**Hand-over note: tabletop electric cream separator**

I have come back from a smallholders' supply co-operative. Its members keep a few goats or a house cow and want to split each milking into cream and skim milk at home. They want a small electric centrifuge that stands on a dairy bench. They expect 3,000 a year.

What they asked for:

- Whole milk goes in at 35-40 °C, at least 4.5 L to a filling, and is processed at 40 L/h or more from the first litre to the last.
- Skim milk holds less than 0.2 % fat. The user can set the cream anywhere from 25 to 40 % fat.
- The filling rim is no more than 450 mm above the bench, so that a full pail can be lifted to it.
- Cream and skim run into separate open jugs, up to 120 mm tall, that stand on the same bench.
- The benches already have three M5 threads, evenly spaced on a 190 mm circle.
- It is put away between seasons: 5 kg at most, without milk, power supply and tools.
- Supply is 230 V from a BS 1363 socket. Hands and bench will be wet and milk will be spilt on the machine. EN 60335-1 applies.
- Everything that milk touches is washed after each use, up to twice a day, by people who are not mechanics. It must run smoothly again without any adjusting.
- Surfaces that touch milk must meet food-contact rules.

Cost: £90 ex works, power supply included. The co-operative will not go above that.

The maker is a small dairy equipment firm. It has no balancing machine, and nobody there has balanced a fast rotor.

# The design

## What the visit fixes

40 L/h is the floor, so I size for 50 L/h, or 14 ml/s. Most milk fat sits in globules of a few micrometres, so the drum should catch them down to about 1.5 µm. The rest is wet hands, daily washing, a 450 mm rim, 120 mm jugs and 5 kg.

## Catching small globules in a small drum

| Choice | Option | Result |
|---|---|---|
| Drum | plain bowl, 76 mm across, 40 mm tall | about 25 m² of equivalent settling area; catches down to 2.9 µm. Loses |
| | 15 conical discs, 70 mm across | 133 m²; 1.3 µm. **Chosen** |
| Drive | mains motor at 2,900 rpm | discs grow to 149 mm, the drum to about 3.4 kg and the machine past 6 kg. Loses |
| | slow motor with belt | adds pulleys, a shaft and two bearings to a £90 machine. Loses |
| | 12 V motor, direct, 9,000 rpm | one bought unit. **Chosen** |
| Feed | tank straight to the drum | head grows from 65 to 188 mm, so flow varies by 70 %. Loses |
| | float between tank and drum | nearly constant head. **Chosen** |
| Cover seal | gasket under the cover's foot | needs a fixed height, which a stack of 15 discs can't give. Loses |
| | ring round the base's rim | seals though the stack height varies. **Chosen** |

The area is 2πNω²(r₂³ − r₁³)/(3g tan 40°), with 15 gaps, 942 rad/s and radii of 35 and 15.5 mm. Discs are 0.4 mm thick, slope at 50° and stand 0.4 mm apart on pressed dimples.

The skim milk leaves at 20 mm radius and 18.8 m/s, which takes 0.014 kg/s × 18.8² = 5 W. A 40 W motor leaves the rest for air drag and run-up. A bought adapter on the bench makes the 12 V, so no mains enters the wet machine. It is sealed to IP67 and its mains cord is fixed, because a plug-in inlet would lie open to water and spilt milk.

## Holding 6 bar in a drum that opens every day

At the wall the milk presses with ½ρω²(0.038² − 0.011²) ≈ 6 bar. It lifts the cover with πρω²/4 × (R² − r₀²)² ≈ 1,300 N. A nut on the hollow M16 × 1.5 stem clamps cover, ribs and discs. At a friction of 0.19, 6 N m would give 1,450 N, only a tenth above the lift. The nut is therefore tightened to 9 N m: 1,450 N × 9/6 = 2,175 N, 1.7 times the lift. The stem is weakest at its milk ports: 2,175 N / 43 mm² = 51 MPa. A greasy thread, at a friction of 0.1, raises this to about 3,900 N and 91 MPa, or some 220 MPa at the ports' edges; 6061-T6 yields at about 275 MPa.

The cover's bored skirt squeezes a 2 mm silicone ring by 15 %. Its foot stands 2.5 mm above the flange, so it can follow a short stack down.

For balance, the pieces must go back as they were. A peg places the distributor on the base, a tab places the top disc on the distributor, and a pin on the cover enters a slot in the flange. Three equal keys would let each disc go on three ways, so one key is 4 mm wide and the other two 2.4 mm. The discs are numbered 1 to 15, to be stacked in the same order. Turned seats centre the cover with 0.025 mm a side.

The drum drops over an 8 mm spindle, and a 3 mm cross pin in the spindle's slot drives it. It lifts off without tools. The motor hangs in three pairs of rubber bushes, so the drum can find its own axis.

## Steady milk in, adjustable cream out

The float holds about 40 mm of milk over the end of a 5.2 mm feed tube: 21.2 mm² × 0.89 m/s × 0.74 = 50 L/h. The tube reaches into the turning stem with 2.65 mm of space all round. A quarter-turn taper tap holds the milk back until the drum is at speed.

Cream leaves by a fixed hole near the axis. Skim milk leaves through a hollow screw. Turned outward, the screw drains from a larger radius, so more skim milk leaves and the cream gets thicker.

## Reaching the jugs and staying under the rim height

Each stream lands in its own ring trough, and a drooping chute carries it 218 mm from the axis, well outside the 105 mm flange. The lower chute ends 136 mm above the bench. The jug therefore sets the pedestal's height of 139 mm; one 20 mm shorter would fail.

The tank's underside is at 285 mm. A tank 180 mm across would need 177 mm of depth for 4.5 L and put the rim at 462 mm. I make it 257 mm across.

Pedestal and head are aluminium. In iron, their 350 cm³ would weigh 2.5 kg instead of 0.9 kg and bring the machine to about 5.6 kg.

## Pieces at 3,000 a year

| Pieces | Material | Process | What it asks of the shape |
|---|---|---|---|
| Pedestal, head | aluminium A380 | die cast, bored or turned, powder coated | draft, even walls, a slide for each drain |
| Drum base | aluminium 6061-T6 | forged, turned all over | bore and seats true to each other |
| Discs (45,000) | stainless 304 | blanked, pressed, pierced, numbered by etching | shallow dimples, holes after forming |
| Top disc, spacer, float shells | stainless 304 | pressed | soft radii |
| Spouts | stainless 304, 0.8 mm | drawn, trimmed | sloping walls; trough and chute alike on both |
| Tank, hood, float chamber, drum cover | stainless 304 | spun | one thickness; stock in the cover's skirt for boring |
| Necks, feed tube, tap seat and plug | stainless 304 | turned, drilled | spigots or holes that locate the welds |
| Spindle | stainless 303 | turned, slotted | flat-floored bore |
| Distributor | acetal | injection moulded | draft, even wall |
| Nut, regulating screw | brass C260 | turned | runs on aluminium and stainless threads without seizing |
| Splash collar | NBR | compression moulded | parts at its skirt's edge |
| Motor plate, pin wrenches | steel, zinc plated | laser cut | simple outlines |
| Ribs, tap handle, drive pin | stainless 304 | cut or bent | stock wire and rod |

Motor, adapter, switch, socket, O-rings, bushes, the other pins and screws are bought.

## Putting it together

1. Join motor, plate, bushes and spindle, hang them under the head and press on the splash collar.
2. Fit switch and socket to the pedestal, set the head in, drive three screws and wire up.
3. Weld the cover's neck, then bore the skirt, and only then weld on its pin, so that the bore stays true to the neck.
4. Build the drum with discs 1 to 15 in order and the nut at 9 N m, balance it and lower it onto the spindle.
5. Stack skim spout, spacer, cream spout, hood, float chamber, float, tank and tap. All of these lift off by hand.

## Check against the visit

| Target | Verdict |
|---|---|
| 4.5 L | met: about 5.5 L to the brim |
| 40 L/h throughout | to be tested: 50 L/h by the sum above; needs a flow coefficient over 0.59 |
| Skim under 0.2 % fat | to be tested |
| Cream 25-40 % | to be tested: estimated 20-44 % |
| Rim at 450 mm | met: 409 mm |
| 120 mm jugs | met: 136 mm under the skim chute, 157 mm under the cream chute |
| 5 kg | met: castings 0.9, drive 0.5, drum 0.75, spouts to float 0.8, tank and tap 1.0; about 4.0 kg |
| Bench threads | met: three 5.5 mm holes on 190 mm |
| 230 V, wet use, EN 60335-1 | missed: 12 V in the machine and a sealed adapter on the wet bench, but no brake, and no interlock on the hood (step 1 below); switch and socket aren't specified as sealed against spilt milk, and must be |
| Washing, no adjusting | missed: main pieces and discs are keyed, but only their numbers keep the discs in order, and the spindle's play upsets the balance (see below) |
| Food contact | to be tested: the aluminium drum base and the brass nut and screw touch milk; the metal they give off has to be measured, and may call for a coating |
| No balancing machine | missed: each drum must be balanced, so this work has to be bought in |
| £90 | not costed; served by the direct drive, the moulded distributor and the shared spout shape |

Weak spots, all still open:

- **Balance.** G6.3 allows 5 g mm. The 0.015 mm of play at the spindle alone can add 11 g mm, over twice that. The drum needs a seat without play, such as a taper.
- **Clamping.** The nut's 2,175 N is 1.7 times the lift, but a dry, rough thread can still use up the margin (step 2 below).
- **Stack height.** The cream window sits 2.2 mm above its spout's lip. A stack 2 mm short, the estimated worst, leaves 0.2 mm. One 1.8 mm tall leaves 0.8 mm between cover and skim spout. Neither leaves much for the drum's sway on its rubber, so the stack's height needs closer limits.
- **Running gap.** Spindle and splash collar clear the head by 1.5 mm. How far they swing during run-up has to be worked out; if it is further, the bushes must be stiffer or the gap wider.

## To do next

The model below still lacks the lock in 1, a drum seat without play, and a switch and socket specified as sealed. These, the test in 2 and the other weak spots above hold up its release.

1. Lock hood and float chamber down until the drum stands still, even in a power cut, and let the motor run only with both on. The drum can then coast down without a brake. To be worked out: how a latch reaches past two spouts that swing round and lift off, what senses that the drum stands still, and what keeps the latch shut without power.
2. Test whether the nut's 9 N m still holds the cover on a dry thread, whether the disc dimples bear the harder squeeze of a greasy one, and whether users reach it.
3. Cost all this, and the bought-in balancing, against the £90.

design.py (build123d, millimetres) builds the pieces and their assembly, and ends with product, the parts list, where each made piece names the folder of its shop programs. Its other words: bodies: what moves as one, the first standing still; joins: how the copies of a body hold; joints: a tree, each at 0 in the pose drawn; holds_by: the pair that keeps a setting, or hand, or load; lifts_off: kept on by its weight, or free to be pulled out; stops: copies that meet at the end of a range; cables: drawn only; order: each copy with the way it comes from, and how far; show: about six seconds of the product at work; comes_out: pulls right out; beside: lies by the product; yearly: how many are made in a year; spec: the ratings, loads, sizes and flows of such a product. Part 1 of 2:

FILE: design.py
"""Tabletop electric cream separator: 50 L/h, 9,000 rpm, 12 V."""

from math import asin, cos, degrees, radians, sin, tan

from build123d import *


# Profiles are lists of (r, z); a third number is the radius of that corner.
THIRDS = (0, 120, 240)
BASE_UP = (Align.CENTER, Align.CENTER, Align.MIN)
TOP_DOWN = (Align.CENTER, Align.CENTER, Align.MAX)

# Pedestal: a shell about 3 thick, open below
FLANGE_R, FLANGE_T, PEDESTAL_H = 105, 3.5, 139
SKIRT_FOOT, SKIRT_TOP, COLUMN_R = (83.5, FLANGE_T), (80.5, 39), 59.5
SKIRT_LEAN = 5
BOLT_R, BOLT_HOLE = 95, 5.5  # for M5 table screws
SCREW_ANGLES = (90, 210, 330)  # table and head screws
SCREW_Z, SCREW_D, SCREW_HOLE = 131.5, 5, 5.5
BUTTON_Z, BUTTON_R, BUTTON_D, BUTTON_PANEL, BUTTON_TRAVEL = 23, 81.85, 16, 4, 1.5  # standard 16 mm panel hole
SOCKET_Z, SOCKET_R, SOCKET_D, SOCKET_PANEL, SOCKET_ANGLE = 112, 60, 8, 3.6, 150
PANEL_PLAY = 0.5
SPIGOT_H, SPIGOT_R, SPIGOT_PLAY = 15, 55.5, 0.05  # the socket is bored, and the head's spigot turned
CAST_STOCK, CAST_DRAFT = 0.3, 0.45
HEAD_Z = PEDESTAL_H - SPIGOT_H
PEDESTAL = [(81.5, 0), (FLANGE_R, 0), (FLANGE_R - 0.2, FLANGE_T, 2), (*SKIRT_FOOT, 6), (*SKIRT_TOP, 13), (65.5, 46.5, 14), (60.7, 70, 110), (COLUMN_R, PEDESTAL_H, 0.8),
            (SPIGOT_R - CAST_STOCK, PEDESTAL_H), (SPIGOT_R - CAST_STOCK - CAST_DRAFT, HEAD_Z), (56.9, HEAD_Z - 3), (57.7, 69.7, 113), (62.9, 44.5, 17), (77.6, 37.1, 10), (80.5, 2, 2)]
SPIGOT_BORE = [(SPIGOT_R + 0.3, PEDESTAL_H), (SPIGOT_R, PEDESTAL_H - 0.3), (SPIGOT_R, HEAD_Z - 3)]

# Head: its inside
HEAD_R, HEAD_FLOOR, HEAD_TOP, HEAD_BORE = 57.5, 22, 52, 19
STANDPIPE_Z = HEAD_FLOOR + 9  # higher than the drains, so that no spill reaches the motor
LEDGE_R, LEDGE_Z = 61, 45  # carries the skim spout
DRAIN_W, DRAIN_H, DRAIN_ANGLE, DRAINS = 14, 7, -52, (0, 90, 180)  # three drains pass the whole feed under 4 mm of milk
MOUNT_R, MOUNT_ANGLES, BOSS_Z, BOSS_D = 34, (30, 150, 270), 8, 9
MOUNT_TAP, MOUNT_DEPTH, LUG_R, LUG_W = 4, 11.5, 49.7, 10
UNDER_FLOOR = HEAD_FLOOR - 3
BOSS_ANGLES, LUG_ANGLES = [a - DRAIN_ANGLE for a in MOUNT_ANGLES], [a - DRAIN_ANGLE for a in SCREW_ANGLES]  # counted from the drain
HEAD = [(0, UNDER_FLOOR), (52.3, UNDER_FLOOR, 1.5), (53, 0), (SPIGOT_R + CAST_STOCK, 0), (SPIGOT_R + CAST_STOCK + CAST_DRAFT, SPIGOT_H - CAST_STOCK),
        (HEAD_R - 0.2, SPIGOT_H - CAST_STOCK), (HEAD_R + 0.2, LEDGE_Z - 3, 1), (LEDGE_R, LEDGE_Z - 3), (LEDGE_R - 0.1, LEDGE_Z), (55.35, LEDGE_Z, 0.8), (55.15, HEAD_TOP, 1),
        (52.6, HEAD_TOP, 0.8), (51.6, HEAD_FLOOR, 1.5), (12.3, HEAD_FLOOR, 1), (11.9, STANDPIPE_Z), (9.1, STANDPIPE_Z), (8.5, HEAD_FLOOR, 1), (0, HEAD_FLOOR)]
SPIGOT = [(SPIGOT_R - SPIGOT_PLAY - 1, -0.5), (SPIGOT_R - SPIGOT_PLAY, 0.5), (SPIGOT_R - SPIGOT_PLAY, SPIGOT_H), (HEAD_R + 0.5, SPIGOT_H)]

# Drive: a 775-size motor hung in rubber
PLATE_D, PLATE_T, PLATE_BORE, BUSH_HOLE, MOTOR_PCD, MOTOR_HOLE = 86, 2, 17.53, 10, 29, 4.5
BUSH_H, BUSH_SQUEEZE, WASHER_T = 10, 0.5, 1
BUSH_Z = HEAD_Z + BOSS_Z - WASHER_T - BUSH_H
MOTOR_Z = BUSH_Z + (BUSH_H - PLATE_T) / 2
MOTOR_D, MOTOR_L, SHAFT_D, SHAFT_L, SHAFT_FLAT = 42, 66, 5, 21.5, 2
SPINDLE_L, SPINDLE_D, HUB_D, HUB_L, HUB_BORE_L, SET_SCREW_Z = 55, 7.97, 16, 24.5, 14.5, 7
SPINDLE_Z = MOTOR_Z + SHAFT_L - HUB_BORE_L  # the flat floor of the hub's bore stands on the shaft's end, and sets the drum's height
HUB_BORE, HUB_DRILL, SET_SCREW_D, SLOT_W, SLOT_DEPTH = 5.02, 4.8, 4, 3.15, 4.5
COLLAR_SEAT_R, COLLAR_H, BEAD_R, BEAD_TOP = 5, 5, 6, HUB_L + 6.5  # a bead keeps the splash collar on its seat
SPINDLE = [(0, 0), (HUB_D / 2 - 0.5, 0), (HUB_D / 2, 0.5), (HUB_D / 2, HUB_L), (COLLAR_SEAT_R, HUB_L), (COLLAR_SEAT_R, HUB_L + COLLAR_H), (BEAD_R, HUB_L + COLLAR_H),
           (BEAD_R, BEAD_TOP - 0.8), (BEAD_R - 0.8, BEAD_TOP), (SPINDLE_D / 2, BEAD_TOP, 0.8), (SPINDLE_D / 2, SPINDLE_L - 0.7), (SPINDLE_D / 2 - 0.7, SPINDLE_L), (0, SPINDLE_L)]
COLLAR = [(4.4, 0), (14, 0, 1), (14.2, -4), (16.5, -4), (16, 4, 3), (4.4, COLLAR_H)]  # stretched 14 %, so that it still grips at full speed

DRUM_Z, SLOPE = 150, 50
RISE, SLANT = tan(radians(SLOPE)), cos(radians(SLOPE))
BASE_R, BASE_T, DECK_Z, CONE_FOOT_R, CONE_TOP = 43.5, 3, 12, 32, 28  # the flange is the grip for pulling the cover off
REGISTER_R, FIT = 38.25, 0.025  # FIT: the play a side at each turned seat of the drum
RIM_R = REGISTER_R - FIT
SEAL_CORD, SEAL_GAP, SEAL_Z, SEAL_W = 2, 1.7, 9.2, 2.65  # standard O-ring groove: the cover's bore squeezes the ring 15 %, however high the stack stands
STEM_D, STEM_TOP, STEM_PITCH, STEM_THREAD_L = 16, 88, 1.5, 22
MILK_BORE, MILK_FLOOR, POCKET_D, POCKET_H, PORT_D = 11.5, 46, 13.5, 6, 4
SOCKET_BORE, RECESS_H, SOCKET_TOP = 8, 15, 38.5
PIN_D, PIN_HOLE, PIN_L, PIN_HEAD, PIN_SINK = 3, 2.98, 15.2, 0.8, 5.4
PEG_R, PEG_L, PEG_SWELL, PEG_ANGLE = 15.5, 8, 0.1, 180  # the peg's hole stands 6 clear of the stem, for the drill's holder
PIN_Z, PORT_Z = SPINDLE_Z + SPINDLE_L - SLOT_DEPTH + PIN_D / 2 - DRUM_Z, MILK_FLOOR + POCKET_H / 2
BASE_UNDER = [(0, RECESS_H), (20, RECESS_H, 2), (31, 0), (BASE_R - 0.4, 0), (BASE_R, 0.4)]
BASE_OVER = [(BASE_R, BASE_T - 0.4), (BASE_R - 0.4, BASE_T), (RIM_R, BASE_T), (RIM_R, DECK_Z - 0.3), (RIM_R - 0.3, DECK_Z), (CONE_FOOT_R, DECK_Z),
             (CONE_FOOT_R - (CONE_TOP - DECK_Z) / RISE, CONE_TOP), (STEM_D / 2, CONE_TOP, 1), (STEM_D / 2, STEM_TOP - 1), (STEM_D / 2 - 1, STEM_TOP), (0, STEM_TOP)]
DISTRIBUTOR_T, DISTRIBUTOR_FOOT, SHOULDER_Z, DISTRIBUTOR_TOP = 2.8, DECK_Z + 0.8, CONE_TOP + 0.3, 55
CHANNEL_W, CHANNEL_H, CHANNEL_R = 7, 1.2, 27
DISCS, DISC_T, DISC_GAP, DISC_R, DISC_NECK_R, DISC_BORE = 15, 0.4, 0.4, 35, 15.5, 25
DISC_PITCH = (DISC_T + DISC_GAP) / SLANT
RISER_R, RISER_D = 23.5, 5
DIMPLE_BALL, DIMPLES = 1, [(r, a + turn) for r, turn in ((18.5, 0), (25.5, 30), (32, 0)) for a in range(0, 360, 60)]
KEY_W, KEY_R, KEY_PLAY, KEY_CHAMFER = 2.4, 14, 0.15, 0.8
DISC_KEYS = [(0, 4), (120, KEY_W), (240, KEY_W)]  # angle and width: with one wide key, a disc goes on only one way
CROWN_R, CROWN_TOP, CROWN_LEAD, TAB_R = 9.5, 61.5, 1.2, 8.3  # the top disc's tab rides on the distributor's crown until it drops into the one slot
TOP_T, TOP_R, TOP_FLAT_R = 1.2, 36, 13.2
RIB_D, RIB_FROM, RIB_L, RIB_ANGLES = 1.2, 14, 33, (60, 180, 300)
CREAM_NECK_D, CREAM_BORE, CREAM_COLLAR_D, TOP_Z, CREAM_Z, CREAM_HOLE = 22, 20, 24, 79, 76.5, 3
NOTCH_W = KEY_W + 0.2
COVER_TRAVEL = 2.5  # the cover can follow a short stack down so far
COVER_T, COVER_R, COVER_HOLE_R, COVER_FOOT = 1.5, 38, 18.5, BASE_T + COVER_TRAVEL
COVER_PIN_D, COVER_PIN_L = 2.5, 12
PIN_SLOT_W, PIN_SLOT_R, PIN_SLOT_CORNER = 2.7, 38.5, 1.25  # open to the flange's edge: the cover's pin may stand 1 further in or out
COVER_PIN_R = COVER_R + COVER_T + COVER_PIN_D / 2
NECK_R, NECK_TOP_R, NECK_TOP, SKIM_ROOM_R, WINDOW_D = 20, 14, 82, 13.5, 5
NECK_BORE = 22.8  # 0.4 of play a side, for the run-out of the welded cream neck
NECK_RING_CORD, NECK_GROOVE_D, NECK_RING_W, NECK_RING_Z = 2.5, 25.75, 3.15, 70.5  # standard O-ring groove, squeezed 24 %: the ring keeps the skim milk from the cream
SKIM_Z, REGULATOR_D, REGULATOR_L, REGULATOR_PITCH, REGULATOR_KEY = 63, 5, 7.5, 0.5, 2.5
METER_D, METER_L = 2.1, 1.5  # with the screw flush, 44 L/h through this hole put the border of 35 % cream at the risers
GLAND_D, GLAND_DEPTH, REGULATOR_HEAD_H, RELIEF_D, RELIEF_W = 6, 3.6, 2.6, 4.3, 1.1
RING_CORD, RING_GROOVE_D, RING_W = 1, 4.4, 1.3  # standard O-ring groove, squeezed 20 %
NUT_D, NUT_H, NUT_SLEEVE_D, NUT_SLEEVE_L = 30, 6, 18.5, 10
WRENCH_R, WRENCH_D, WRENCH_HOLES, HOLD_R, HOLD_DEPTH = 11.5, 3.2, 4, 35, 5  # one pin wrench turns the nut, 9 N m, and the other holds the base
# This hole offsets the cover's pin. The balancer drills each drum's own correction, to grade G6.3, beside it and in the neck's shoulder
BALANCE_D, BALANCE_DEPTH = 4.5, 6.3


def on_cone(gap, r=None, z=None):
    """The point at radius r, or at height z, on the cone that stands off the drum base's cone by gap."""
    apex = DECK_Z + CONE_FOOT_R * RISE + gap / SLANT
    return (r, apex - r * RISE) if z is None else ((apex - z) / RISE, z)


OVER_STACK = DISTRIBUTOR_T + DISCS * (DISC_T + DISC_GAP)
UNDER_COVER = OVER_STACK + TOP_T + RIB_D
DISC_Z, TOP_DISC_Z = on_cone(DISTRIBUTOR_T, DISC_R)[1], on_cone(OVER_STACK, TOP_R)[1]
DISTRIBUTOR = [on_cone(0, z=DISTRIBUTOR_FOOT), on_cone(DISTRIBUTOR_T, z=DISTRIBUTOR_FOOT), (*on_cone(DISTRIBUTOR_T, z=SHOULDER_Z + DISTRIBUTOR_T), 1.5),
               (11.3, SHOULDER_Z + DISTRIBUTOR_T, 0.5), (11, DISTRIBUTOR_TOP), (CROWN_R, DISTRIBUTOR_TOP), (CROWN_R - 0.1, CROWN_TOP), (8.25, CROWN_TOP),
               (8.15, DISTRIBUTOR_TOP), (8.15, DISTRIBUTOR_TOP - 2), (9.4, DISTRIBUTOR_TOP - 2), (9.7, SHOULDER_Z, 0.8), (*on_cone(0, z=SHOULDER_Z), 0.5)]
CROWN_FLANK = [(KEY_W / 2 + KEY_PLAY, DISTRIBUTOR_TOP), (KEY_W / 2 + KEY_PLAY + 0.06, CROWN_TOP - CROWN_LEAD), (KEY_W / 2 + KEY_PLAY + CROWN_LEAD, CROWN_TOP)]
CHANNEL = [(0, DECK_Z), (CHANNEL_R, DECK_Z), on_cone(CHANNEL_H, CHANNEL_R), on_cone(CHANNEL_H, z=SHOULDER_Z + CHANNEL_H), (0, SHOULDER_Z + CHANNEL_H)]
DISC_H, TOP_H = (DISC_R - DISC_NECK_R) * RISE, (TOP_R - TOP_FLAT_R) * RISE
DISC = [(0, DISC_H), (DISC_NECK_R, DISC_H, 1.2), (DISC_R, 0)]
TOP_DISC = [(0, TOP_H), (TOP_FLAT_R, TOP_H, 2.4), (TOP_R, 0)]
CREAM_NECK_Z, CREAM_NECK_R = TOP_DISC_Z + TOP_H, CREAM_NECK_D / 2 - FIT
CREAM_NECK_L = TOP_Z - CREAM_NECK_Z
CREAM_NECK = [(CREAM_NECK_R - 0.5, CREAM_NECK_L), (CREAM_NECK_R, CREAM_NECK_L - 1), (CREAM_NECK_R, TOP_T + 1), (CREAM_COLLAR_D / 2, TOP_T + 1), (CREAM_COLLAR_D / 2, TOP_T),
              (CREAM_NECK_R, TOP_T), (CREAM_NECK_R, 0)]  # a lead-in for the neck ring; a spigot and a collar hold it for welding
COVER = [(0, on_cone(UNDER_COVER, 16)[1]), (*on_cone(UNDER_COVER, 16), 3), (*on_cone(UNDER_COVER, COVER_R), 4), (COVER_R, COVER_FOOT)]
COVER_BORE = [(REGISTER_R + 0.5, COVER_FOOT), (REGISTER_R, COVER_FOOT + 1.2), (REGISTER_R, DECK_Z + COVER_TRAVEL + 0.5),
              (COVER_R - 0.2, DECK_Z + COVER_TRAVEL + 1.5)]  # with a lead-in for the ring
LAND_Z = on_cone(UNDER_COVER + COVER_T, COVER_HOLE_R + 0.8)[1]
NECK_FOOT = [(COVER_HOLE_R - FIT, LAND_Z - 0.8), (COVER_HOLE_R - FIT, LAND_Z), (NECK_R, LAND_Z)]  # a spigot centres the neck for welding
NECK_OUT = [(NECK_R, 67), (NECK_TOP_R, 70), (NECK_TOP_R, NECK_TOP)]
NECK_IN = [on_cone(UNDER_COVER + 0.1, z=NECK_FOOT[0][1]), on_cone(UNDER_COVER + 0.1, SKIM_ROOM_R), (SKIM_ROOM_R, 66), (NECK_BORE / 2, 68), (NECK_BORE / 2, TOP_Z + 1),
           (NUT_SLEEVE_D / 2, TOP_Z + 1), (NUT_SLEEVE_D / 2, NECK_TOP - 0.3), (NUT_SLEEVE_D / 2 + 0.3, NECK_TOP)]
REGULATOR_OUT = [(REGULATOR_D / 2 - 0.5, -REGULATOR_L), (REGULATOR_D / 2, 0.5 - REGULATOR_L), (REGULATOR_D / 2, -REGULATOR_HEAD_H), (GLAND_D / 2 - 0.05, -REGULATOR_HEAD_H),
                 (GLAND_D / 2 - 0.05, 0)]
REGULATOR_IN = [(REGULATOR_KEY / 2, 0), (REGULATOR_KEY / 2, METER_L - REGULATOR_L), (METER_D / 2, METER_L - REGULATOR_L - 0.1), (METER_D / 2, -REGULATOR_L)]
NUT_OUT = [(NUT_SLEEVE_D / 2 - FIT - 0.3, -NUT_SLEEVE_L), (NUT_SLEEVE_D / 2 - FIT, 0.5 - NUT_SLEEVE_L), (NUT_SLEEVE_D / 2 - FIT, 0), (NUT_D / 2, 0),
           (NUT_D / 2, NUT_H - 0.5), (NUT_D / 2 - 0.5, NUT_H)]

# Spouts: both have the same trough and chute. The seats from the head up to the float chamber have about 1.5 of play a side in all, which keeps the feed tube off the drum
SPOUT_T, SPOUT_R, SPOUT_H, SPOUT_DRAFT, SPOUT_CORNER, SPOUT_OVER = 0.8, 69.5, 20, 8, 4, 18
CHUTE_L, CHUTE_ROOT_W, CHUTE_TIP_W, CHUTE_BLEND, CHUTE_NOSE = 218, 56, 33, 50, 14
FLOOR_FROM, FLOOR_R, EDGE_FROM, EDGE_R = 80, 310, 93, 205
SKIM_ANGLE, CREAM_ANGLE, SPOUT_PITCH = -39, -130, 21
TRIM = 0.08  # a spout's rim is trimmed this much full
SKIM_SPOUT_Z = HEAD_Z + LEDGE_Z
CREAM_SPOUT_Z = SKIM_SPOUT_Z + SPOUT_PITCH
SKIM_HOLE, CREAM_HOLE_D, SPACER_HOLE, SPACER_T, GUTTER_R, GUTTER_H = 51, 35, 46, 0.6, 67.45, 5.5
DOME_R, DOME_H, DOME_LIP, SKIM_SLOPE, CREAM_SLOPE = 55.3, 10, 1.5, 39, 30
SPACER_PLAY = 0.55  # a side, under the cream spout: both are drawn, and must part by hand

# Hood, float chamber, float and tank: the profiles are their insides
SHELL_T, TANK_T = 0.6, 0.8
HOOD_Z, HOOD_H = CREAM_SPOUT_Z + SPOUT_H + TRIM, 48
HOOD_HOLE_R = 36.7  # the neck's rim dips inward, and centres the chamber below its fillet
HOOD = [(0, HOOD_H - SHELL_T - 3), (35.1, HOOD_H - SHELL_T - 3, 1.8), (38.1, HOOD_H - SHELL_T, 1.2), (39.9, HOOD_H - SHELL_T, 1.2), (39.9, 38.5, 3), (67, 10.5, 4), (67, 5.5, 1.8),
        (70.9, 3.5, 1.2), (70.9, SHELL_T, 1.2), (66.6, SHELL_T, 1.8), (66.6, -9)]
STEP_Z, CHAMBER_H, TUBE_SPIGOT = 15, 41.5, 7
CHAMBER_Z = HOOD_Z + HOOD_H + SHELL_T - STEP_Z
CHAMBER = [(TUBE_SPIGOT / 2, 0), (35.9, 0, 4), (35.9, STEP_Z, 1.8), (40.6, STEP_Z, 1.2), (40.6, CHAMBER_H, 2.5), (52, CHAMBER_H, 1.5), (53, CHAMBER_H + 3.5)]
TUBE_BORE, TUBE_R, TUBE_L, TUBE_COLLAR_R = 5.2, 3.1, 24, 9.5  # meters about 50 L/h under 40 mm of milk
TUBE = [(0, -TUBE_L), (TUBE_R, -TUBE_L), (TUBE_R, -1.6, 1), (TUBE_COLLAR_R, -1.6), (TUBE_COLLAR_R, -SHELL_T), (TUBE_SPIGOT / 2 - 0.05, -SHELL_T), (TUBE_SPIGOT / 2 - 0.05, 0), (0, 0)]
FLOAT_T, FLOAT_R, FLOAT_H, FLOAT_RIM_R, EARS, EAR_R, EAR_W = 0.4, 31.5, 8, 33.8, 6, 35.4, 12
FOOT_R, FOOT_H, FOOT_BALL = 20, 1.5, 9
FLOAT = [(0, FLOAT_H), (FLOAT_R, FLOAT_H, 4), (FLOAT_R, 0, 1.5), (FLOAT_RIM_R, 0)]
FLOAT_Z = CHAMBER_Z + FOOT_H + FLOAT_T + FLOAT_H
SEAT_D, SEAT_TOP, NOZZLE_L, TAP_BORE, TAP_PORT, TAP_PORT_Z = 22, 13, 20, 8, 7, 4.8
TANK_Z, TANK_R, TANK_H, TANK_RIM_R = CHAMBER_Z + CHAMBER_H, 128.5, 123, 140
TANK = [(SEAT_D / 2, TANK_T), (49, TANK_T, 2), (50.5, 5, 3), (92, 12, 85), (TANK_R, 34, 36), (TANK_R, TANK_H - 2, 4), (TANK_RIM_R - 0.5, TANK_H + 0.5, 2.4), (TANK_RIM_R, TANK_H - 2.5)]
FLOAT_LIFT = TANK_Z - NOZZLE_L - (FLOAT_Z + FLOAT_H + FLOAT_T)

# Tap: a plug cock with a taper of 1 in 6
TAPER_R, TAPER_L, PLUG_R, PLUG_TOP, PLUG_HOLLOW, WIRE_SEAT = 8, 15, 8.1, 24, 9, 9
TAP_PIN_Z, STOP_DEPTH = 11.5, 3.5  # a pin in the plug runs in a quarter of the seat's rim, from shut to open
SEAT_OUT = [(4.5, -NOZZLE_L), (8, -NOZZLE_L + 3.5), (8, -4), (14, -4), (14, 0), (SEAT_D / 2 - 0.05, 0), (SEAT_D / 2 - 0.05, SEAT_TOP)]

SEAT_IN = [(TAPER_R, SEAT_TOP), (TAPER_R - TAPER_L / 12, SEAT_TOP - TAPER_L), (TAP_BORE / 2, SEAT_TOP - TAPER_L), (TAP_BORE / 2, -NOZZLE_L)]
PLUG = [(0, -1), (TAPER_R - (SEAT_TOP + 1) / 12, -1), (PLUG_R, SEAT_TOP + 1.2), (PLUG_R, PLUG_TOP - 3), (PLUG_R - 3, PLUG_TOP), (0, PLUG_TOP)]

# Tap handle: along the middle of its wire
WIRE_D, WIRE_BEND = 4, 7
HANDLE = [(0, 0), (0, 142, WIRE_BEND), (28, 161.5, WIRE_BEND), (-20, 168.5)]

# Two pin wrenches and a hex key, lying behind the pedestal
WRENCH_T, WRENCH_EYE, WRENCHES_AT, HEX_KEY_AT = 4, 17, [(-48, 130), (-48, 172)], (-28, 200)
WRENCH = [(-18, -19, 17), (122, -10, 9), (122, 10, 9), (-18, 19, 17)]
WRENCH_PINS = (-WRENCH_R, WRENCH_R, 2 * HOLD_R - WRENCH_R)  # the first two fit the nut, the outer two the drum base

HEX_KEY = [(56, 0), (0, 0, 4), (0, 18)]

# Power supply, lying on the table
ADAPTER_L, ADAPTER_W, ADAPTER_H, ADAPTER_AT, ADAPTER_ANGLE = 132, 53, 34, (-127, -65), 13.5
MAINS_PLUG_AT, MAINS_PLUG_ANGLE, MAINS_PLUG_H = (-22, -143), 20, 21
CORD_SLEEVE = 32
BARREL_OUT, BARREL_TAIL = 10, 40


def around(radius, angle, z=0):
    """A place at this radius and height, with its x axis pointing outward."""
    return Rot(0, 0, angle) * Pos(radius, 0, z)


def on_wall(radius, angle, z, lean=0):
    """A place on an upright round wall, with its z axis pointing outward and its x axis down."""
    return around(radius, angle, z) * Rot(0, 90 - lean, 0)


BUTTON_AT = on_wall(BUTTON_R, -90, BUTTON_Z, SKIRT_LEAN)
SOCKET_AT = on_wall(SOCKET_R, SOCKET_ANGLE, SOCKET_Z, 1)
PEDESTAL_HOLES = [(BUTTON_AT, BUTTON_D + PANEL_PLAY), (SOCKET_AT, SOCKET_D + PANEL_PLAY), *[(on_wall(COLUMN_R + 0.2, a, SCREW_Z), SCREW_HOLE) for a in SCREW_ANGLES],
                  *[(around(BOLT_R, a, FLANGE_T), BOLT_HOLE) for a in SCREW_ANGLES]]


def contour(profile):
    """The line through a profile's points, with its corners rounded."""
    with BuildLine(mode=Mode.PRIVATE) as line:
        FilletPolyline([p[:2] for p in profile], radius=[p[2] if len(p) > 2 else 0 for p in profile[1:-1]])
    return line.wire()


def turned(profile):
    """The solid that a profile sweeps round the z axis."""
    with BuildPart(mode=Mode.PRIVATE) as body:
        with BuildSketch(Plane.XZ):
            with BuildLine():
                add(contour(profile))
                Line(profile[-1][:2], profile[0][:2])
            make_face()
        revolve(axis=Axis.Z)
    return body.part


def shifted(profile, by):
    """The profile that runs parallel to this one, on its left."""
    points = [Vector(p[:2]) for p in profile]
    lefts = [Vector(0, 0, 1).cross(b - a).normalized() for a, b in zip(points, points[1:])]
    moved = []
    for p, point, a, b in zip(profile, points, lefts[:1] + lefts, lefts + lefts[-1:]):
        at = point + (a + b) * by / (1 + a.dot(b))
        moved.append((at.X, at.Y, p[2] + (by if a.cross(b).Z < 0 else -by)) if len(p) > 2 else (at.X, at.Y))
    return moved


def sheet(profile, thickness):
    """A round shell: the metal lies left of the profile, or right of it if the thickness is negative."""
    return turned(profile + shifted(profile, thickness)[::-1])


def on_slope(r, angle, z, depth):
    """A place under a drum cone's face at (r, z), with its z axis square to that face."""
    return around(r, angle, z) * Rot(0, SLOPE, 0) * Pos(0, 0, -depth)


RISERS = [on_slope(RISER_R, a, (DISC_R - RISER_R) * RISE, 0) for a in THIRDS]
PIN_ENDS = [on_wall(STEM_D / 2, a, PIN_Z) for a in (90, 270)]
UNDERSIDE = Rot(180, 0, 0)
BASE_HOLES = [(around(HOLD_R, 0) * UNDERSIDE, BALANCE_D, BALANCE_DEPTH), *[(around(HOLD_R, a) * UNDERSIDE, WRENCH_D, HOLD_DEPTH) for a in (90, 270)]]
TAP_PIN_AT = on_wall(TAPER_R, 180, TAP_PIN_Z)


def make_pedestal(machined=True):
    with BuildPart() as pedestal:
        add(turned(PEDESTAL))
        # Flat pads inside for the panel nuts
        with Locations(BUTTON_AT * Pos(0, 0, -BUTTON_PANEL)):
            Box(27, 28, 2, align=BASE_UP)
        with Locations(SOCKET_AT * Pos(-2, 0, -SOCKET_PANEL)):
            Box(20, 18, 2, align=BASE_UP)
        if machined:
            add(turned([(0, PEDESTAL_H), *SPIGOT_BORE, (0, SPIGOT_BORE[-1][1])]), mode=Mode.SUBTRACT)
            for place, d in PEDESTAL_HOLES:
                with Locations(place):
                    Cylinder(d / 2, 12, mode=Mode.SUBTRACT)
    return pedestal.part


def drain(length):
    """A slot that lets spilt milk out of the head, level with its floor."""
    with BuildPart(mode=Mode.PRIVATE) as slot:
        with BuildSketch(Plane(on_wall(HEAD_R - 8, 0, HEAD_FLOOR + DRAIN_H / 2 + 0.2))):
            SlotOverall(DRAIN_W, DRAIN_H, rotation=90)
        extrude(amount=length, taper=-3)
    return slot.part


def make_head(machined=True):
    with BuildPart() as head:
        add(turned(HEAD))
        # Bosses for the motor and lugs for the head screws
        with BuildSketch(Plane.XY.offset(BOSS_Z)):
            with Locations([around(MOUNT_R, a) for a in BOSS_ANGLES]):
                Circle(BOSS_D / 2)
        extrude(amount=UNDER_FLOOR - BOSS_Z, taper=-1.5)
        fillet(head.edges(Select.LAST).group_by(Axis.Z)[-1], 0.8)
        with BuildSketch(Plane.XY.offset(1)):
            with Locations([around(LUG_R + 2.5, a) for a in LUG_ANGLES]):
                RectangleRounded(5, LUG_W, 1)
        extrude(amount=UNDER_FLOOR, taper=-1)
        add([Rot(0, 0, a) * drain(10) for a in DRAINS], mode=Mode.SUBTRACT)
        if machined:
            add(turned([*SPIGOT, (SPIGOT[-1][0], SPIGOT[0][1])]), mode=Mode.SUBTRACT)
            Hole(HEAD_BORE / 2)
            with Locations([around(MOUNT_R, a, BOSS_Z) for a in BOSS_ANGLES]):
                Cylinder(MOUNT_TAP / 2, MOUNT_DEPTH, align=BASE_UP, mode=Mode.SUBTRACT)
            with Locations([on_wall(HEAD_R, a, SCREW_Z - HEAD_Z) for a in LUG_ANGLES]):
                Hole(SCREW_D / 2, HEAD_R - LUG_R + 2)
    return head.part


def make_motor_plate():
    with BuildPart() as plate:
        with BuildSketch():
            Circle(PLATE_D / 2)
            Circle(PLATE_BORE / 2, mode=Mode.SUBTRACT)
            with Locations([around(MOUNT_R, a) for a in MOUNT_ANGLES]):
                Circle(BUSH_HOLE / 2, mode=Mode.SUBTRACT)
            with PolarLocations(MOTOR_PCD / 2, 2):
                Circle(MOTOR_HOLE / 2, mode=Mode.SUBTRACT)
        extrude(amount=PLATE_T)
    return plate.part


def make_spindle():
    with BuildPart() as spindle:
        add(turned(SPINDLE))
        Cylinder(HUB_DRILL / 2, HUB_BORE_L, align=BASE_UP, mode=Mode.SUBTRACT)
        Cylinder(HUB_BORE / 2, HUB_BORE_L - 0.5, align=BASE_UP, mode=Mode.SUBTRACT)
        with Locations(on_wall(0, 90, SET_SCREW_Z)):
            Cylinder(SET_SCREW_D / 2, HUB_D, align=BASE_UP, mode=Mode.SUBTRACT)
        with Locations((0, 0, SPINDLE_L)):
            Box(SLOT_W, HUB_D, SLOT_DEPTH, align=TOP_DOWN, mode=Mode.SUBTRACT)
    return spindle.part


def make_collar():
    with BuildPart() as collar:
        add(turned(COLLAR))
    return collar.part


def ring(bore, d, height, z=0):
    return turned([(bore / 2, z), (d / 2, z), (d / 2, z + height), (bore / 2, z + height)])


def drilled(d, depth):
    """A blind hole that ends in the drill's point."""
    return turned([(0, 1), (d / 2, 1), (d / 2, -depth), (0, -depth - 0.3 * d)])


def make_drum_base():
    with BuildPart() as base:
        add(turned(BASE_UNDER + BASE_OVER))
        add(ring(2 * (REGISTER_R - SEAL_GAP), 2 * REGISTER_R, SEAL_W, SEAL_Z - SEAL_W / 2), mode=Mode.SUBTRACT)
        Cylinder(SOCKET_BORE / 2, SOCKET_TOP, align=BASE_UP, mode=Mode.SUBTRACT)
        with Locations((0, 0, STEM_TOP)):
            Hole(MILK_BORE / 2, STEM_TOP - MILK_FLOOR)
        # The milk gathers in a pocket at the ports, so that it can't climb out of the stem
        with Locations((0, 0, PORT_Z)):
            Cylinder(POCKET_D / 2, POCKET_H, mode=Mode.SUBTRACT)
        with Locations([on_wall(0, a, PORT_Z) for a in THIRDS]):
            Cylinder(PORT_D / 2, STEM_D, align=BASE_UP, mode=Mode.SUBTRACT)
        with Locations(PIN_ENDS):
            CounterSinkHole(PIN_HOLE / 2, PIN_SINK / 2, STEM_D / 2 - 1, 90)
        with Locations(around(PEG_R, PEG_ANGLE, CONE_TOP)):
            Hole(PIN_D / 2, PEG_L / 2 + 1)
        for place, d, depth in BASE_HOLES:
            with Locations(place):
                Hole(d / 2, depth)
        # A radial slot in the flange takes the cover's pin
        with BuildSketch():
            with Locations((BASE_R, 0)):
                RectangleRounded(2 * (BASE_R - PIN_SLOT_R), PIN_SLOT_W, PIN_SLOT_CORNER)
        extrude(amount=BASE_T, mode=Mode.SUBTRACT)
    return base.part


def make_drive_pin():
    """Pressed in and riveted flush at both ends, so that no milk seeps past it to the spindle."""
    end = [(PIN_D / 2, PIN_L / 2 - PIN_HEAD), (PIN_D / 2 + PIN_HEAD, PIN_L / 2), (0, PIN_L / 2)]
    with BuildPart() as pin:
        add(turned([(r, -z) for r, z in end[::-1]] + end))
    return pin.part


def make_distributor():
    with BuildPart() as distributor:
        add(turned(DISTRIBUTOR))
        # Three keys drive the discs; their corners are chamfered, so that the top disc can follow a short stack down
        with BuildSketch(Plane.XY.offset(DISTRIBUTOR_TOP)):
            for a, width in DISC_KEYS:
                with Locations(around(KEY_R - 0.2, a)):
                    Rectangle(3.3, width - 0.4, align=(Align.MAX, Align.CENTER))
        extrude(amount=SHOULDER_Z + DISTRIBUTOR_T - DISTRIBUTOR_TOP, taper=-0.5)
        chamfer([distributor.edges().sort_by_distance(around(KEY_R, a, DISTRIBUTOR_TOP).position)[0] for a in THIRDS], KEY_CHAMFER)
        # One slot with a lead-in keys the top disc, so that the cream hole faces the window in the cover
        with BuildSketch(Plane.YZ):
            Polygon(*CROWN_FLANK, *[(-y, z) for y, z in CROWN_FLANK[::-1]], align=None)
        extrude(amount=CROWN_R, mode=Mode.SUBTRACT)
        # Three channels bring the milk up to the drum's speed, and lead it out to the risers
        for a in THIRDS:
            with BuildSketch(Plane.XZ.rotated((0, 0, a))):
                Polygon(*CHANNEL, align=None)
            extrude(amount=CHANNEL_W / 2, both=True, mode=Mode.SUBTRACT)
        with Locations([around(RISER_R, a, CONE_TOP) for a in THIRDS]):
            Hole(RISER_D / 2, CONE_TOP)
        with Locations(around(PEG_R, PEG_ANGLE, DISTRIBUTOR_TOP)):
            Hole(PIN_D / 2 + 0.15, DISTRIBUTOR_TOP - CONE_TOP)
    return distributor.part


def under(profile, lift):
    """The solid beneath a pressed cone's underside, or beneath the face that lies higher by lift."""
    face = shifted(profile, lift)
    return turned(face + [(face[-1][0] + 5, face[-1][1] - 5 * RISE), (0, face[-1][1] - 5 * RISE)])


def disc_form(lift):
    """The solid beneath a disc; each dimple bears on the next disc beside that one's hollow, and keeps the gap."""
    with BuildPart() as form:
        add(under(DISC, lift))
        with Locations([on_slope(r, a, (DISC_R - r) * RISE, DIMPLE_BALL - DISC_GAP) for r, a in DIMPLES]):
            Sphere(DIMPLE_BALL + lift, rotation=(90, 90, 0))
    return form.part


def make_disc():
    with BuildPart() as disc:
        add(disc_form(DISC_T))
        add(disc_form(0), mode=Mode.SUBTRACT)
        with BuildSketch(Plane.XY.offset(-1)):
            Circle(DISC_R)
            Circle(DISC_BORE / 2, mode=Mode.SUBTRACT)
            for a, width in DISC_KEYS:
                with Locations(around(0, a)):
                    Rectangle(KEY_R + KEY_PLAY, width + 2 * KEY_PLAY, align=(Align.MIN, Align.CENTER), mode=Mode.SUBTRACT)
        extrude(amount=DISC_H + 2, mode=Mode.INTERSECT)
        with Locations(RISERS):
            Cylinder(RISER_D / 2, 4, mode=Mode.SUBTRACT)
    return disc.part


def make_top_disc():
    with BuildPart() as disc:
        add(sheet(TOP_DISC, TOP_T))
        with BuildSketch(Plane.XY.offset(-1)):
            Circle(TOP_R)
            Circle(CREAM_NECK_D / 2, mode=Mode.SUBTRACT)
            # A tab in the centre hole keys it to the distributor's crown
            with Locations((TAB_R, 0)):
                Rectangle(TOP_FLAT_R - TAB_R, KEY_W, align=(Align.MIN, Align.CENTER))
        extrude(amount=TOP_H + 3, mode=Mode.INTERSECT)
    return disc.part


def make_rib():
    """A wire on the top disc: the cover clamps the stack through the ribs, and they keep the skim milk turning with the drum."""
    with BuildPart() as rib:
        Cylinder(RIB_D / 2, RIB_L, align=BASE_UP)
    return rib.part


def make_cream_neck():
    """Cream climbs inside it and leaves by the small hole; the notch in its spigot straddles the top disc's tab, and sets the hole opposite."""
    with BuildPart() as neck:
        add(turned([(0, CREAM_NECK_L), *CREAM_NECK, (0, 0)]))
        Hole(CREAM_BORE / 2)
        with Locations(on_wall(0, 180, CREAM_Z - CREAM_NECK_Z)):
            Cylinder(CREAM_HOLE / 2, CREAM_NECK_D, align=BASE_UP, mode=Mode.SUBTRACT)
        with Locations((CREAM_NECK_R, 0, 0)):
            Box(4, NOTCH_W, TOP_T, align=BASE_UP, mode=Mode.SUBTRACT)
    return neck.part


def make_drum_cover():
    with BuildPart() as cover:
        add(sheet(COVER, COVER_T))
        split(bisect_by=Plane.XY.offset(LAND_Z), keep=Keep.BOTTOM)
        Hole(COVER_HOLE_R)
        add(turned([(0, COVER_FOOT), *COVER_BORE, (0, COVER_BORE[-1][1])]), mode=Mode.SUBTRACT)
    return cover.part

def make_cover_neck():
    with BuildPart() as neck:
        add(turned(NECK_FOOT + NECK_OUT + NECK_IN[::-1]))
        with Locations((0, 0, NECK_RING_Z)):
            Cylinder(NECK_GROOVE_D / 2, NECK_RING_W, mode=Mode.SUBTRACT)
        with Locations(on_wall(NECK_R, 0, SKIM_Z)):
            Hole(REGULATOR_D / 2, NECK_R)
            add(drilled(GLAND_D, GLAND_DEPTH), mode=Mode.SUBTRACT)
        with Locations(on_wall(NECK_TOP_R, 180, CREAM_Z)):
            Hole(WINDOW_D / 2, NECK_TOP_R)
    return neck.part

def make_regulating_screw():
    """The skim milk leaves through it: screwed outward, it gives more skim milk and thicker cream. An O-ring in its head keeps the setting."""
    with BuildPart() as screw:
        add(turned(REGULATOR_OUT + REGULATOR_IN))
        add(ring(RELIEF_D, GLAND_D, RELIEF_W, -REGULATOR_HEAD_H - RELIEF_W), mode=Mode.SUBTRACT)
        add(ring(RING_GROOVE_D, GLAND_D, RING_W, -(REGULATOR_HEAD_H + RING_W) / 2), mode=Mode.SUBTRACT)
        with BuildSketch():
            RegularPolygon(REGULATOR_KEY / 2, 6, major_radius=False)
        extrude(amount=-REGULATOR_HEAD_H, mode=Mode.SUBTRACT)
    return screw.part


def make_drum_nut():
    """Its sleeve centres the cover's neck on the stem."""
    with BuildPart() as nut:
        add(turned([(0, -NUT_SLEEVE_L), *NUT_OUT, (0, NUT_H)]))
        Hole(STEM_D / 2)
        with PolarLocations(WRENCH_R, WRENCH_HOLES):
            Hole(WRENCH_D / 2)
    return nut.part


def make_pin_wrench():
    with BuildPart() as wrench:
        with BuildSketch():
            with BuildLine():
                FilletPolyline([p[:2] for p in WRENCH], radius=[p[2] for p in WRENCH], close=True)
            make_face()
            Circle(WRENCH_EYE / 2, mode=Mode.SUBTRACT)
        extrude(amount=WRENCH_T)
        with Locations([(x, 0) for x in WRENCH_PINS]):
            Hole(PIN_D / 2)
    return wrench.part


def dome(slope, hole):
    """The underside of a spout's centre cone, from the axis over the lip round its hole to the trough's floor."""
    lip = hole / 2 + DOME_LIP
    top = DOME_H + (DOME_R - lip) * tan(radians(slope))
    return [(0, top), (lip, top, 3), (DOME_R, DOME_H, 3), (DOME_R + 0.3, 0, 2.8), (DOME_R + 4, 0)]


def spout_form(slope, hole, inset):
    """The solid that fills a spout to its outside, or to a face that lies further in by inset; it runs on past the trimmed edges."""
    grow = SPOUT_OVER * tan(radians(SPOUT_DRAFT)) - inset / cos(radians(SPOUT_DRAFT))
    narrowing = (CHUTE_ROOT_W - CHUTE_TIP_W) / 2 / (CHUTE_L - SPOUT_R)
    root, tip = CHUTE_ROOT_W / 2 + narrowing * SPOUT_R + grow, CHUTE_TIP_W / 2 - narrowing * SPOUT_OVER + grow
    with BuildPart() as form:
        with BuildSketch(Plane.XY.offset(SPOUT_H + SPOUT_OVER)) as plan:
            Circle(SPOUT_R + grow)
            Polygon((0, -root), (CHUTE_L + SPOUT_OVER, -tip), (CHUTE_L + SPOUT_OVER, tip), (0, root), align=None)
            fillet(plan.vertices().filter_by_position(Axis.X, 1, SPOUT_R), CHUTE_BLEND - grow)
        extrude(amount=-90, taper=SPOUT_DRAFT)
        # The floor is level in the trough and droops along the chute
        with BuildSketch(Plane.XZ):
            with BuildLine():
                floor = JernArc((FLOOR_FROM, inset), (1, 0), FLOOR_R + inset, -35)
                Polyline(floor @ 1, ((floor @ 1).X, 60), (-90, 60), (-90, inset), floor @ 0)
            make_face()
        extrude(amount=2 * SPOUT_R, both=True, mode=Mode.INTERSECT)
        fillet([e for e in form.edges() if e.bounding_box().max.Z < inset + 0.1 and e.bounding_box().size.X > 20], SPOUT_CORNER - inset)
        add(turned(shifted(dome(slope, hole), inset) + [(DOME_R + 4, -1), (0, -1)]), mode=Mode.SUBTRACT)
    return form.part


def spout(slope, hole):
    with BuildPart(mode=Mode.PRIVATE) as trim:
        with BuildSketch(Plane.XZ) as side:
            with BuildLine():
                edge = JernArc((EDGE_FROM, SPOUT_H), (1, 0), EDGE_R, -degrees(asin((CHUTE_L - EDGE_FROM) / EDGE_R)))
                Polyline(edge @ 1, (CHUTE_L, -60), (-90, -60), (-90, SPOUT_H), edge @ 0)
            make_face()
            fillet(side.vertices().sort_by_distance(edge @ 1)[0], CHUTE_NOSE)
        extrude(amount=2 * SPOUT_R, both=True)
        Cylinder(DOME_R, 2 * SPOUT_H, align=BASE_UP)
        Hole(hole / 2)
    with BuildPart() as part:
        add(spout_form(slope, hole, 0))
        add(spout_form(slope, hole, SPOUT_T), mode=Mode.SUBTRACT)
        add(trim.part, mode=Mode.INTERSECT)
    return part.part


def make_skim_spout():
    return spout(SKIM_SLOPE, SKIM_HOLE)


def make_cream_spout():
    return spout(CREAM_SLOPE, CREAM_HOLE_D)


def spacer_top():
    """The spacer's upper face: its cone carries the cream spout, and its gutter centres it in the skim spout."""
    rim = SPOUT_H + TRIM + SPACER_T - SPOUT_PITCH
    wall = DOME_R - SPACER_PLAY
    return dome(CREAM_SLOPE, SPACER_HOLE)[:2] + [(wall, DOME_H + SPACER_PLAY * tan(radians(CREAM_SLOPE)), 3.2), (wall + 0.45, -GUTTER_H, 2),
                                                 (GUTTER_R, -GUTTER_H, 1.5), (GUTTER_R, rim, 1.2), (SPOUT_R + 0.5, rim)]


def make_spacer():
    with BuildPart() as spacer:
        add(sheet(spacer_top(), -SPACER_T))
        Hole(SPACER_HOLE / 2)
    return spacer.part


def make_hood():
    with BuildPart() as hood:
        add(sheet(HOOD, SHELL_T))
        Hole(HOOD_HOLE_R)
    return hood.part


def make_float_chamber():
    with BuildPart() as chamber:
        add(sheet(CHAMBER, -SHELL_T))
    return chamber.part


def make_feed_tube():
    with BuildPart() as tube:
        add(turned(TUBE))
        Hole(TUBE_BORE / 2)
    return tube.part


def float_form(lift):
    with BuildPart() as form:
        face = shifted(FLOAT, lift)
        add(turned(face[:-1] + [(FLOAT_RIM_R + 5, lift), (FLOAT_RIM_R + 5, -12), (0, -12)]))
        # Three feet keep the float off the feed tube's mouth
        with Locations([around(FOOT_R, a, FLOAT_H + FOOT_H - FOOT_BALL) for a in THIRDS]):
            Sphere(FOOT_BALL + lift)
    return form.part


def make_float_shell():
    with BuildPart() as shell:
        add(float_form(FLOAT_T))
        add(float_form(0), mode=Mode.SUBTRACT)
        # Ears guide the float, and the milk runs down between them
        with BuildSketch():
            with PolarLocations(EAR_R, EARS):
                Rectangle(EAR_W, EAR_W)
            Circle(EAR_R, mode=Mode.INTERSECT)
            Circle(FLOAT_RIM_R)
        extrude(amount=2 * FLOAT_H, both=True, mode=Mode.INTERSECT)
    return shell.part


def make_tank():
    with BuildPart() as tank:
        add(sheet(TANK, -TANK_T))
    return tank.part


def make_tap_seat():
    with BuildPart() as seat:
        add(turned(SEAT_OUT + SEAT_IN))
        with Locations(on_wall(0, 90, TAP_PORT_Z)):
            Cylinder(TAP_PORT / 2, SEAT_D, align=BASE_UP, mode=Mode.SUBTRACT)
        with Locations((PIN_D / 2, PIN_D / 2, SEAT_TOP)):
            Box(SEAT_D, SEAT_D, STOP_DEPTH, align=Align.MAX, mode=Mode.SUBTRACT)
    return seat.part


def make_tap_plug():
    with BuildPart() as plug:
        add(turned(PLUG))
        with Locations((0, 0, PLUG_HOLLOW)):
            Cylinder(TAP_BORE / 2, PLUG_TOP, align=TOP_DOWN, mode=Mode.SUBTRACT)
        with Locations((0, 0, PLUG_TOP)):
            Hole(WIRE_D / 2, WIRE_SEAT)
        with Locations(on_wall(0, 0, TAP_PORT_Z)):
            Cylinder(TAP_PORT / 2, SEAT_D, align=BASE_UP, mode=Mode.SUBTRACT)
        with Locations(TAP_PIN_AT):
            add(drilled(PIN_D, PEG_L / 2 + 0.5), mode=Mode.SUBTRACT)
    return plug.part


def make_tap_handle():
    with BuildPart() as handle:
        with BuildSketch():
            Circle(WIRE_D / 2)
        sweep(path=Plane.XZ * contour(HANDLE))
        chamfer(handle.faces().filter_by(GeomType.PLANE).edges(), 0.5)
    return handle.part


# Bought parts


def make_cap_screw(d, length, head_d, key):
    with BuildPart() as screw:
        Cylinder(head_d / 2, d, align=BASE_UP)
        fillet(screw.edges().sort_by(Axis.Z)[-1], d / 8)
        Cylinder(d / 2, length, align=TOP_DOWN)
        with BuildSketch(Plane.XY.offset(d)):
            RegularPolygon(key / 2, 6, major_radius=False)
        extrude(amount=-0.55 * d, mode=Mode.SUBTRACT)
    return screw.part


def make_set_screw():
    with BuildPart() as screw:
        Cylinder(2, 6, align=TOP_DOWN)
        chamfer(screw.edges().sort_by(Axis.Z)[0], 0.45)
        with BuildSketch():
            RegularPolygon(1, 6, major_radius=False)
        extrude(amount=-2, mode=Mode.SUBTRACT)
    return screw.part


def make_peg():
    """Three grooves in its lower half raise ridges, which grip the drilled hole."""
    with BuildPart() as peg:
        Cylinder(PIN_D / 2, PEG_L)
        chamfer(peg.edges().filter_by(GeomType.CIRCLE), 0.3)
        with PolarLocations((PIN_D + PEG_SWELL) / 2 - 0.4, 3):
            Cylinder(0.4, PEG_L / 2 - 0.5, align=TOP_DOWN)
    return peg.part


def make_dowel(d, length):
    with BuildPart() as dowel:
        Cylinder(d / 2, length, align=BASE_UP)
        chamfer(dowel.edges().filter_by(GeomType.CIRCLE), d / 10)
    return dowel.part


def make_hex_key():
    with BuildPart() as key:
        with BuildSketch(Plane.YZ.offset(HEX_KEY[0][0])):
            RegularPolygon(REGULATOR_KEY / 2, 6, major_radius=False)
        sweep(path=contour(HEX_KEY))
    return key.part


def make_panel_nut(bore, flats, height):
    with BuildPart() as nut:
        with BuildSketch():
            RegularPolygon(flats / 2, 6, major_radius=False)
            Circle(bore / 2, mode=Mode.SUBTRACT)
        extrude(amount=-height)
    return nut.part


def make_bush():
    return turned([(3, 0), (BUSH_HOLE / 2, 0), (BUSH_HOLE / 2, PLATE_T / 2), (7, PLATE_T / 2), (7, BUSH_H / 2 + BUSH_SQUEEZE, 1), (3, BUSH_H / 2 + BUSH_SQUEEZE)])


def make_o_ring(radius, cord):
    with BuildPart() as seal:
        Torus(radius, cord / 2)
    return seal.part


def make_motor():
    with BuildPart() as motor:
        add(turned([(0, -MOTOR_L), (MOTOR_D / 2, -MOTOR_L, 1), (MOTOR_D / 2, 0, 2), (8.75, 0), (8.75, 4.5), (SHAFT_D / 2 + 0.03, 4.5), (SHAFT_D / 2 + 0.03, -55), (0, -55)]))
        with PolarLocations(MOTOR_PCD / 2, 2):
            Hole(4 / 2, 6)
        with Locations((0, 16, -MOTOR_L), (0, -16, -MOTOR_L)):
            Box(4.8, 0.8, 7, align=TOP_DOWN)
    return motor.part


def make_motor_shaft():
    with BuildPart() as shaft:
        with Locations((0, 0, -55)):
            Cylinder(SHAFT_D / 2, 55 + SHAFT_L, align=BASE_UP)
        chamfer(shaft.edges().sort_by(Axis.Z)[-1], 0.6)
        with Locations((0, SHAFT_FLAT + 1, SHAFT_L)):
            Box(SHAFT_D, 2, 14, align=TOP_DOWN, mode=Mode.SUBTRACT)
    return shaft.part


def make_switch():
    with BuildPart() as switch:
        add(turned([(0, -22), (BUTTON_D / 2, -22), (BUTTON_D / 2, 0), (9, 0), (9, 0.8), (7.5, 1.8), (6.3, 1.8), (6.3, -5 - BUTTON_TRAVEL), (0, -5 - BUTTON_TRAVEL)]))
        with Locations((0, 4, -22), (0, -4, -22)):
            Box(2.8, 0.5, 6, align=TOP_DOWN)
    return switch.part


def make_button():
    return turned([(0, -5), (6.2, -5), (6.2, 1.8, 0.6), (0, 1.8)])


def make_socket():
    with BuildPart() as socket:
        add(turned([(0, -13), (3.25, -13), (3.25, -8), (SOCKET_D / 2, -8), (SOCKET_D / 2, 0), (5, 0), (5, 2), (2.75, 2), (2.75, -7.5), (0, -7.5)]))
        with Locations((0, 2, -13), (0, -2, -13)):
            Box(2, 0.5, 4, align=TOP_DOWN)
    return socket.part


def make_barrel_plug():
    """Angled 5.5 x 2.1 barrel plug with a ribbed tail."""
    with BuildPart() as plug:
        add(turned([(0, -7.5), (2.75, -7.5), (2.75, 2), (5, 2), (5, BARREL_OUT + 5, 2), (0, BARREL_OUT + 5)]))
        with Locations(Pos(0, 0, BARREL_OUT) * Rot(-90, 0, 0)):
            add(turned([(0, 0), (4.8, 0), (4.8, 29, 1), (2.6, 29), (2.6, BARREL_TAIL), (0, BARREL_TAIL)]))
            with Locations([(0, 0, z) for z in range(31, BARREL_TAIL, 3)]):
                Cylinder(3.8, 1.6)
    return plug.part


def make_adapter():
    with BuildPart() as adapter:
        Box(ADAPTER_W, ADAPTER_L, ADAPTER_H, align=BASE_UP)
        fillet(adapter.edges(), 1.5)
        # The 12 V lead's sleeve at one end, and the fixed mains cord's at the other
        with Locations(on_wall(ADAPTER_L / 2, 90, ADAPTER_H / 2)):
            Cone(4.5, 3, 12, align=BASE_UP)
        with Locations(on_wall(ADAPTER_L / 2, -90, ADAPTER_H / 2)):
            Cone(6.5, 4.5, CORD_SLEEVE, align=BASE_UP)
    return adapter.part


def make_mains_plug():
    with BuildPart() as plug:
        with BuildSketch() as face:
            Polygon((-22, -24), (-2, -24), (22, -11), (22, 11), (-2, 24), (-22, 24), align=None)
            fillet(face.vertices(), 7)
        extrude(amount=MAINS_PLUG_H)
        fillet(plug.edges().group_by(Axis.Z)[0], 4)
        with Locations(on_wall(22, 180, MAINS_PLUG_H / 2)):
            Cone(5.5, 4.5, 20, align=BASE_UP)
            with Locations([(0, 0, z) for z in (4, 8, 12, 16)]):
                Cylinder(6.5, 2)
    return plug.part


def make_plug_pin(along, across, length):
    """A pin to BS 1363."""
    with BuildPart() as pin:
        Box(along, across, length, align=BASE_UP)
        chamfer(pin.edges().group_by(Axis.Z)[-1], 1)
    return pin.part


DRUM = Pos(0, 0, DRUM_Z)
BUSHES = [around(MOUNT_R, a, BUSH_Z) for a in MOUNT_ANGLES]
ADAPTER = Pos(*ADAPTER_AT) * Rot(0, 0, ADAPTER_ANGLE)
MAINS_PLUG = Pos(*MAINS_PLUG_AT) * Rot(0, 0, MAINS_PLUG_ANGLE)
REGULATOR = DRUM * on_wall(NECK_R, 0, SKIM_Z)
RIB_R, RIB_Z = on_cone(UNDER_COVER - RIB_D / 2, RIB_FROM)
PLUG_PINS = 22.2  # BS 1363: live to neutral, and from their line to earth

if __name__ == "__main__":
    disc, shell, bush, sleeve, washer = make_disc(), make_float_shell(), make_bush(), ring(4.2, 6, BUSH_H), ring(4.3, 12, WASHER_T)
    head_screw, mount_screw, motor_screw = make_cap_screw(5, 10, 8.5, 4), make_cap_screw(4, 20, 7, 3), make_cap_screw(4, 6, 7, 3)
    line_pin, peg, rib, wrench = make_plug_pin(4, 6.35, 17.7), make_peg(), make_rib(), make_pin_wrench()
    assembly = Compound(children=[
        Location() * make_pedestal(),  # Pedestal-1
        around(0, DRAIN_ANGLE, HEAD_Z) * make_head(),  # Head-1
        *[on_wall(COLUMN_R + 0.2, a, SCREW_Z) * head_screw for a in SCREW_ANGLES],  # Head screw
        Pos(0, 0, MOTOR_Z) * make_motor_plate(),  # Motor plate-1
        *[place * Pos(0, 0, BUSH_H / 2) * Rot(a, 0, 0) * bush for a in (0, 180) for place in BUSHES],  # Rubber bush
        *[place * sleeve for place in BUSHES],  # Bush sleeve
        *[place * Pos(0, 0, z) * washer for z in (-WASHER_T, BUSH_H) for place in BUSHES],  # Washer
        *[place * Pos(0, 0, -WASHER_T) * Rot(180, 0, 0) * mount_screw for place in BUSHES],  # Mount screw
        Pos(0, 0, MOTOR_Z) * make_motor(),  # Motor-1
        Pos(0, 0, MOTOR_Z) * make_motor_shaft(),  # Motor shaft-1
        *[around(MOTOR_PCD / 2, a, MOTOR_Z + PLATE_T) * motor_screw for a in (0, 180)],  # Motor screw
        Pos(0, 0, SPINDLE_Z) * make_spindle(),  # Spindle-1
        on_wall(SHAFT_FLAT + 6, 90, SPINDLE_Z + SET_SCREW_Z) * make_set_screw(),  # Set screw-1
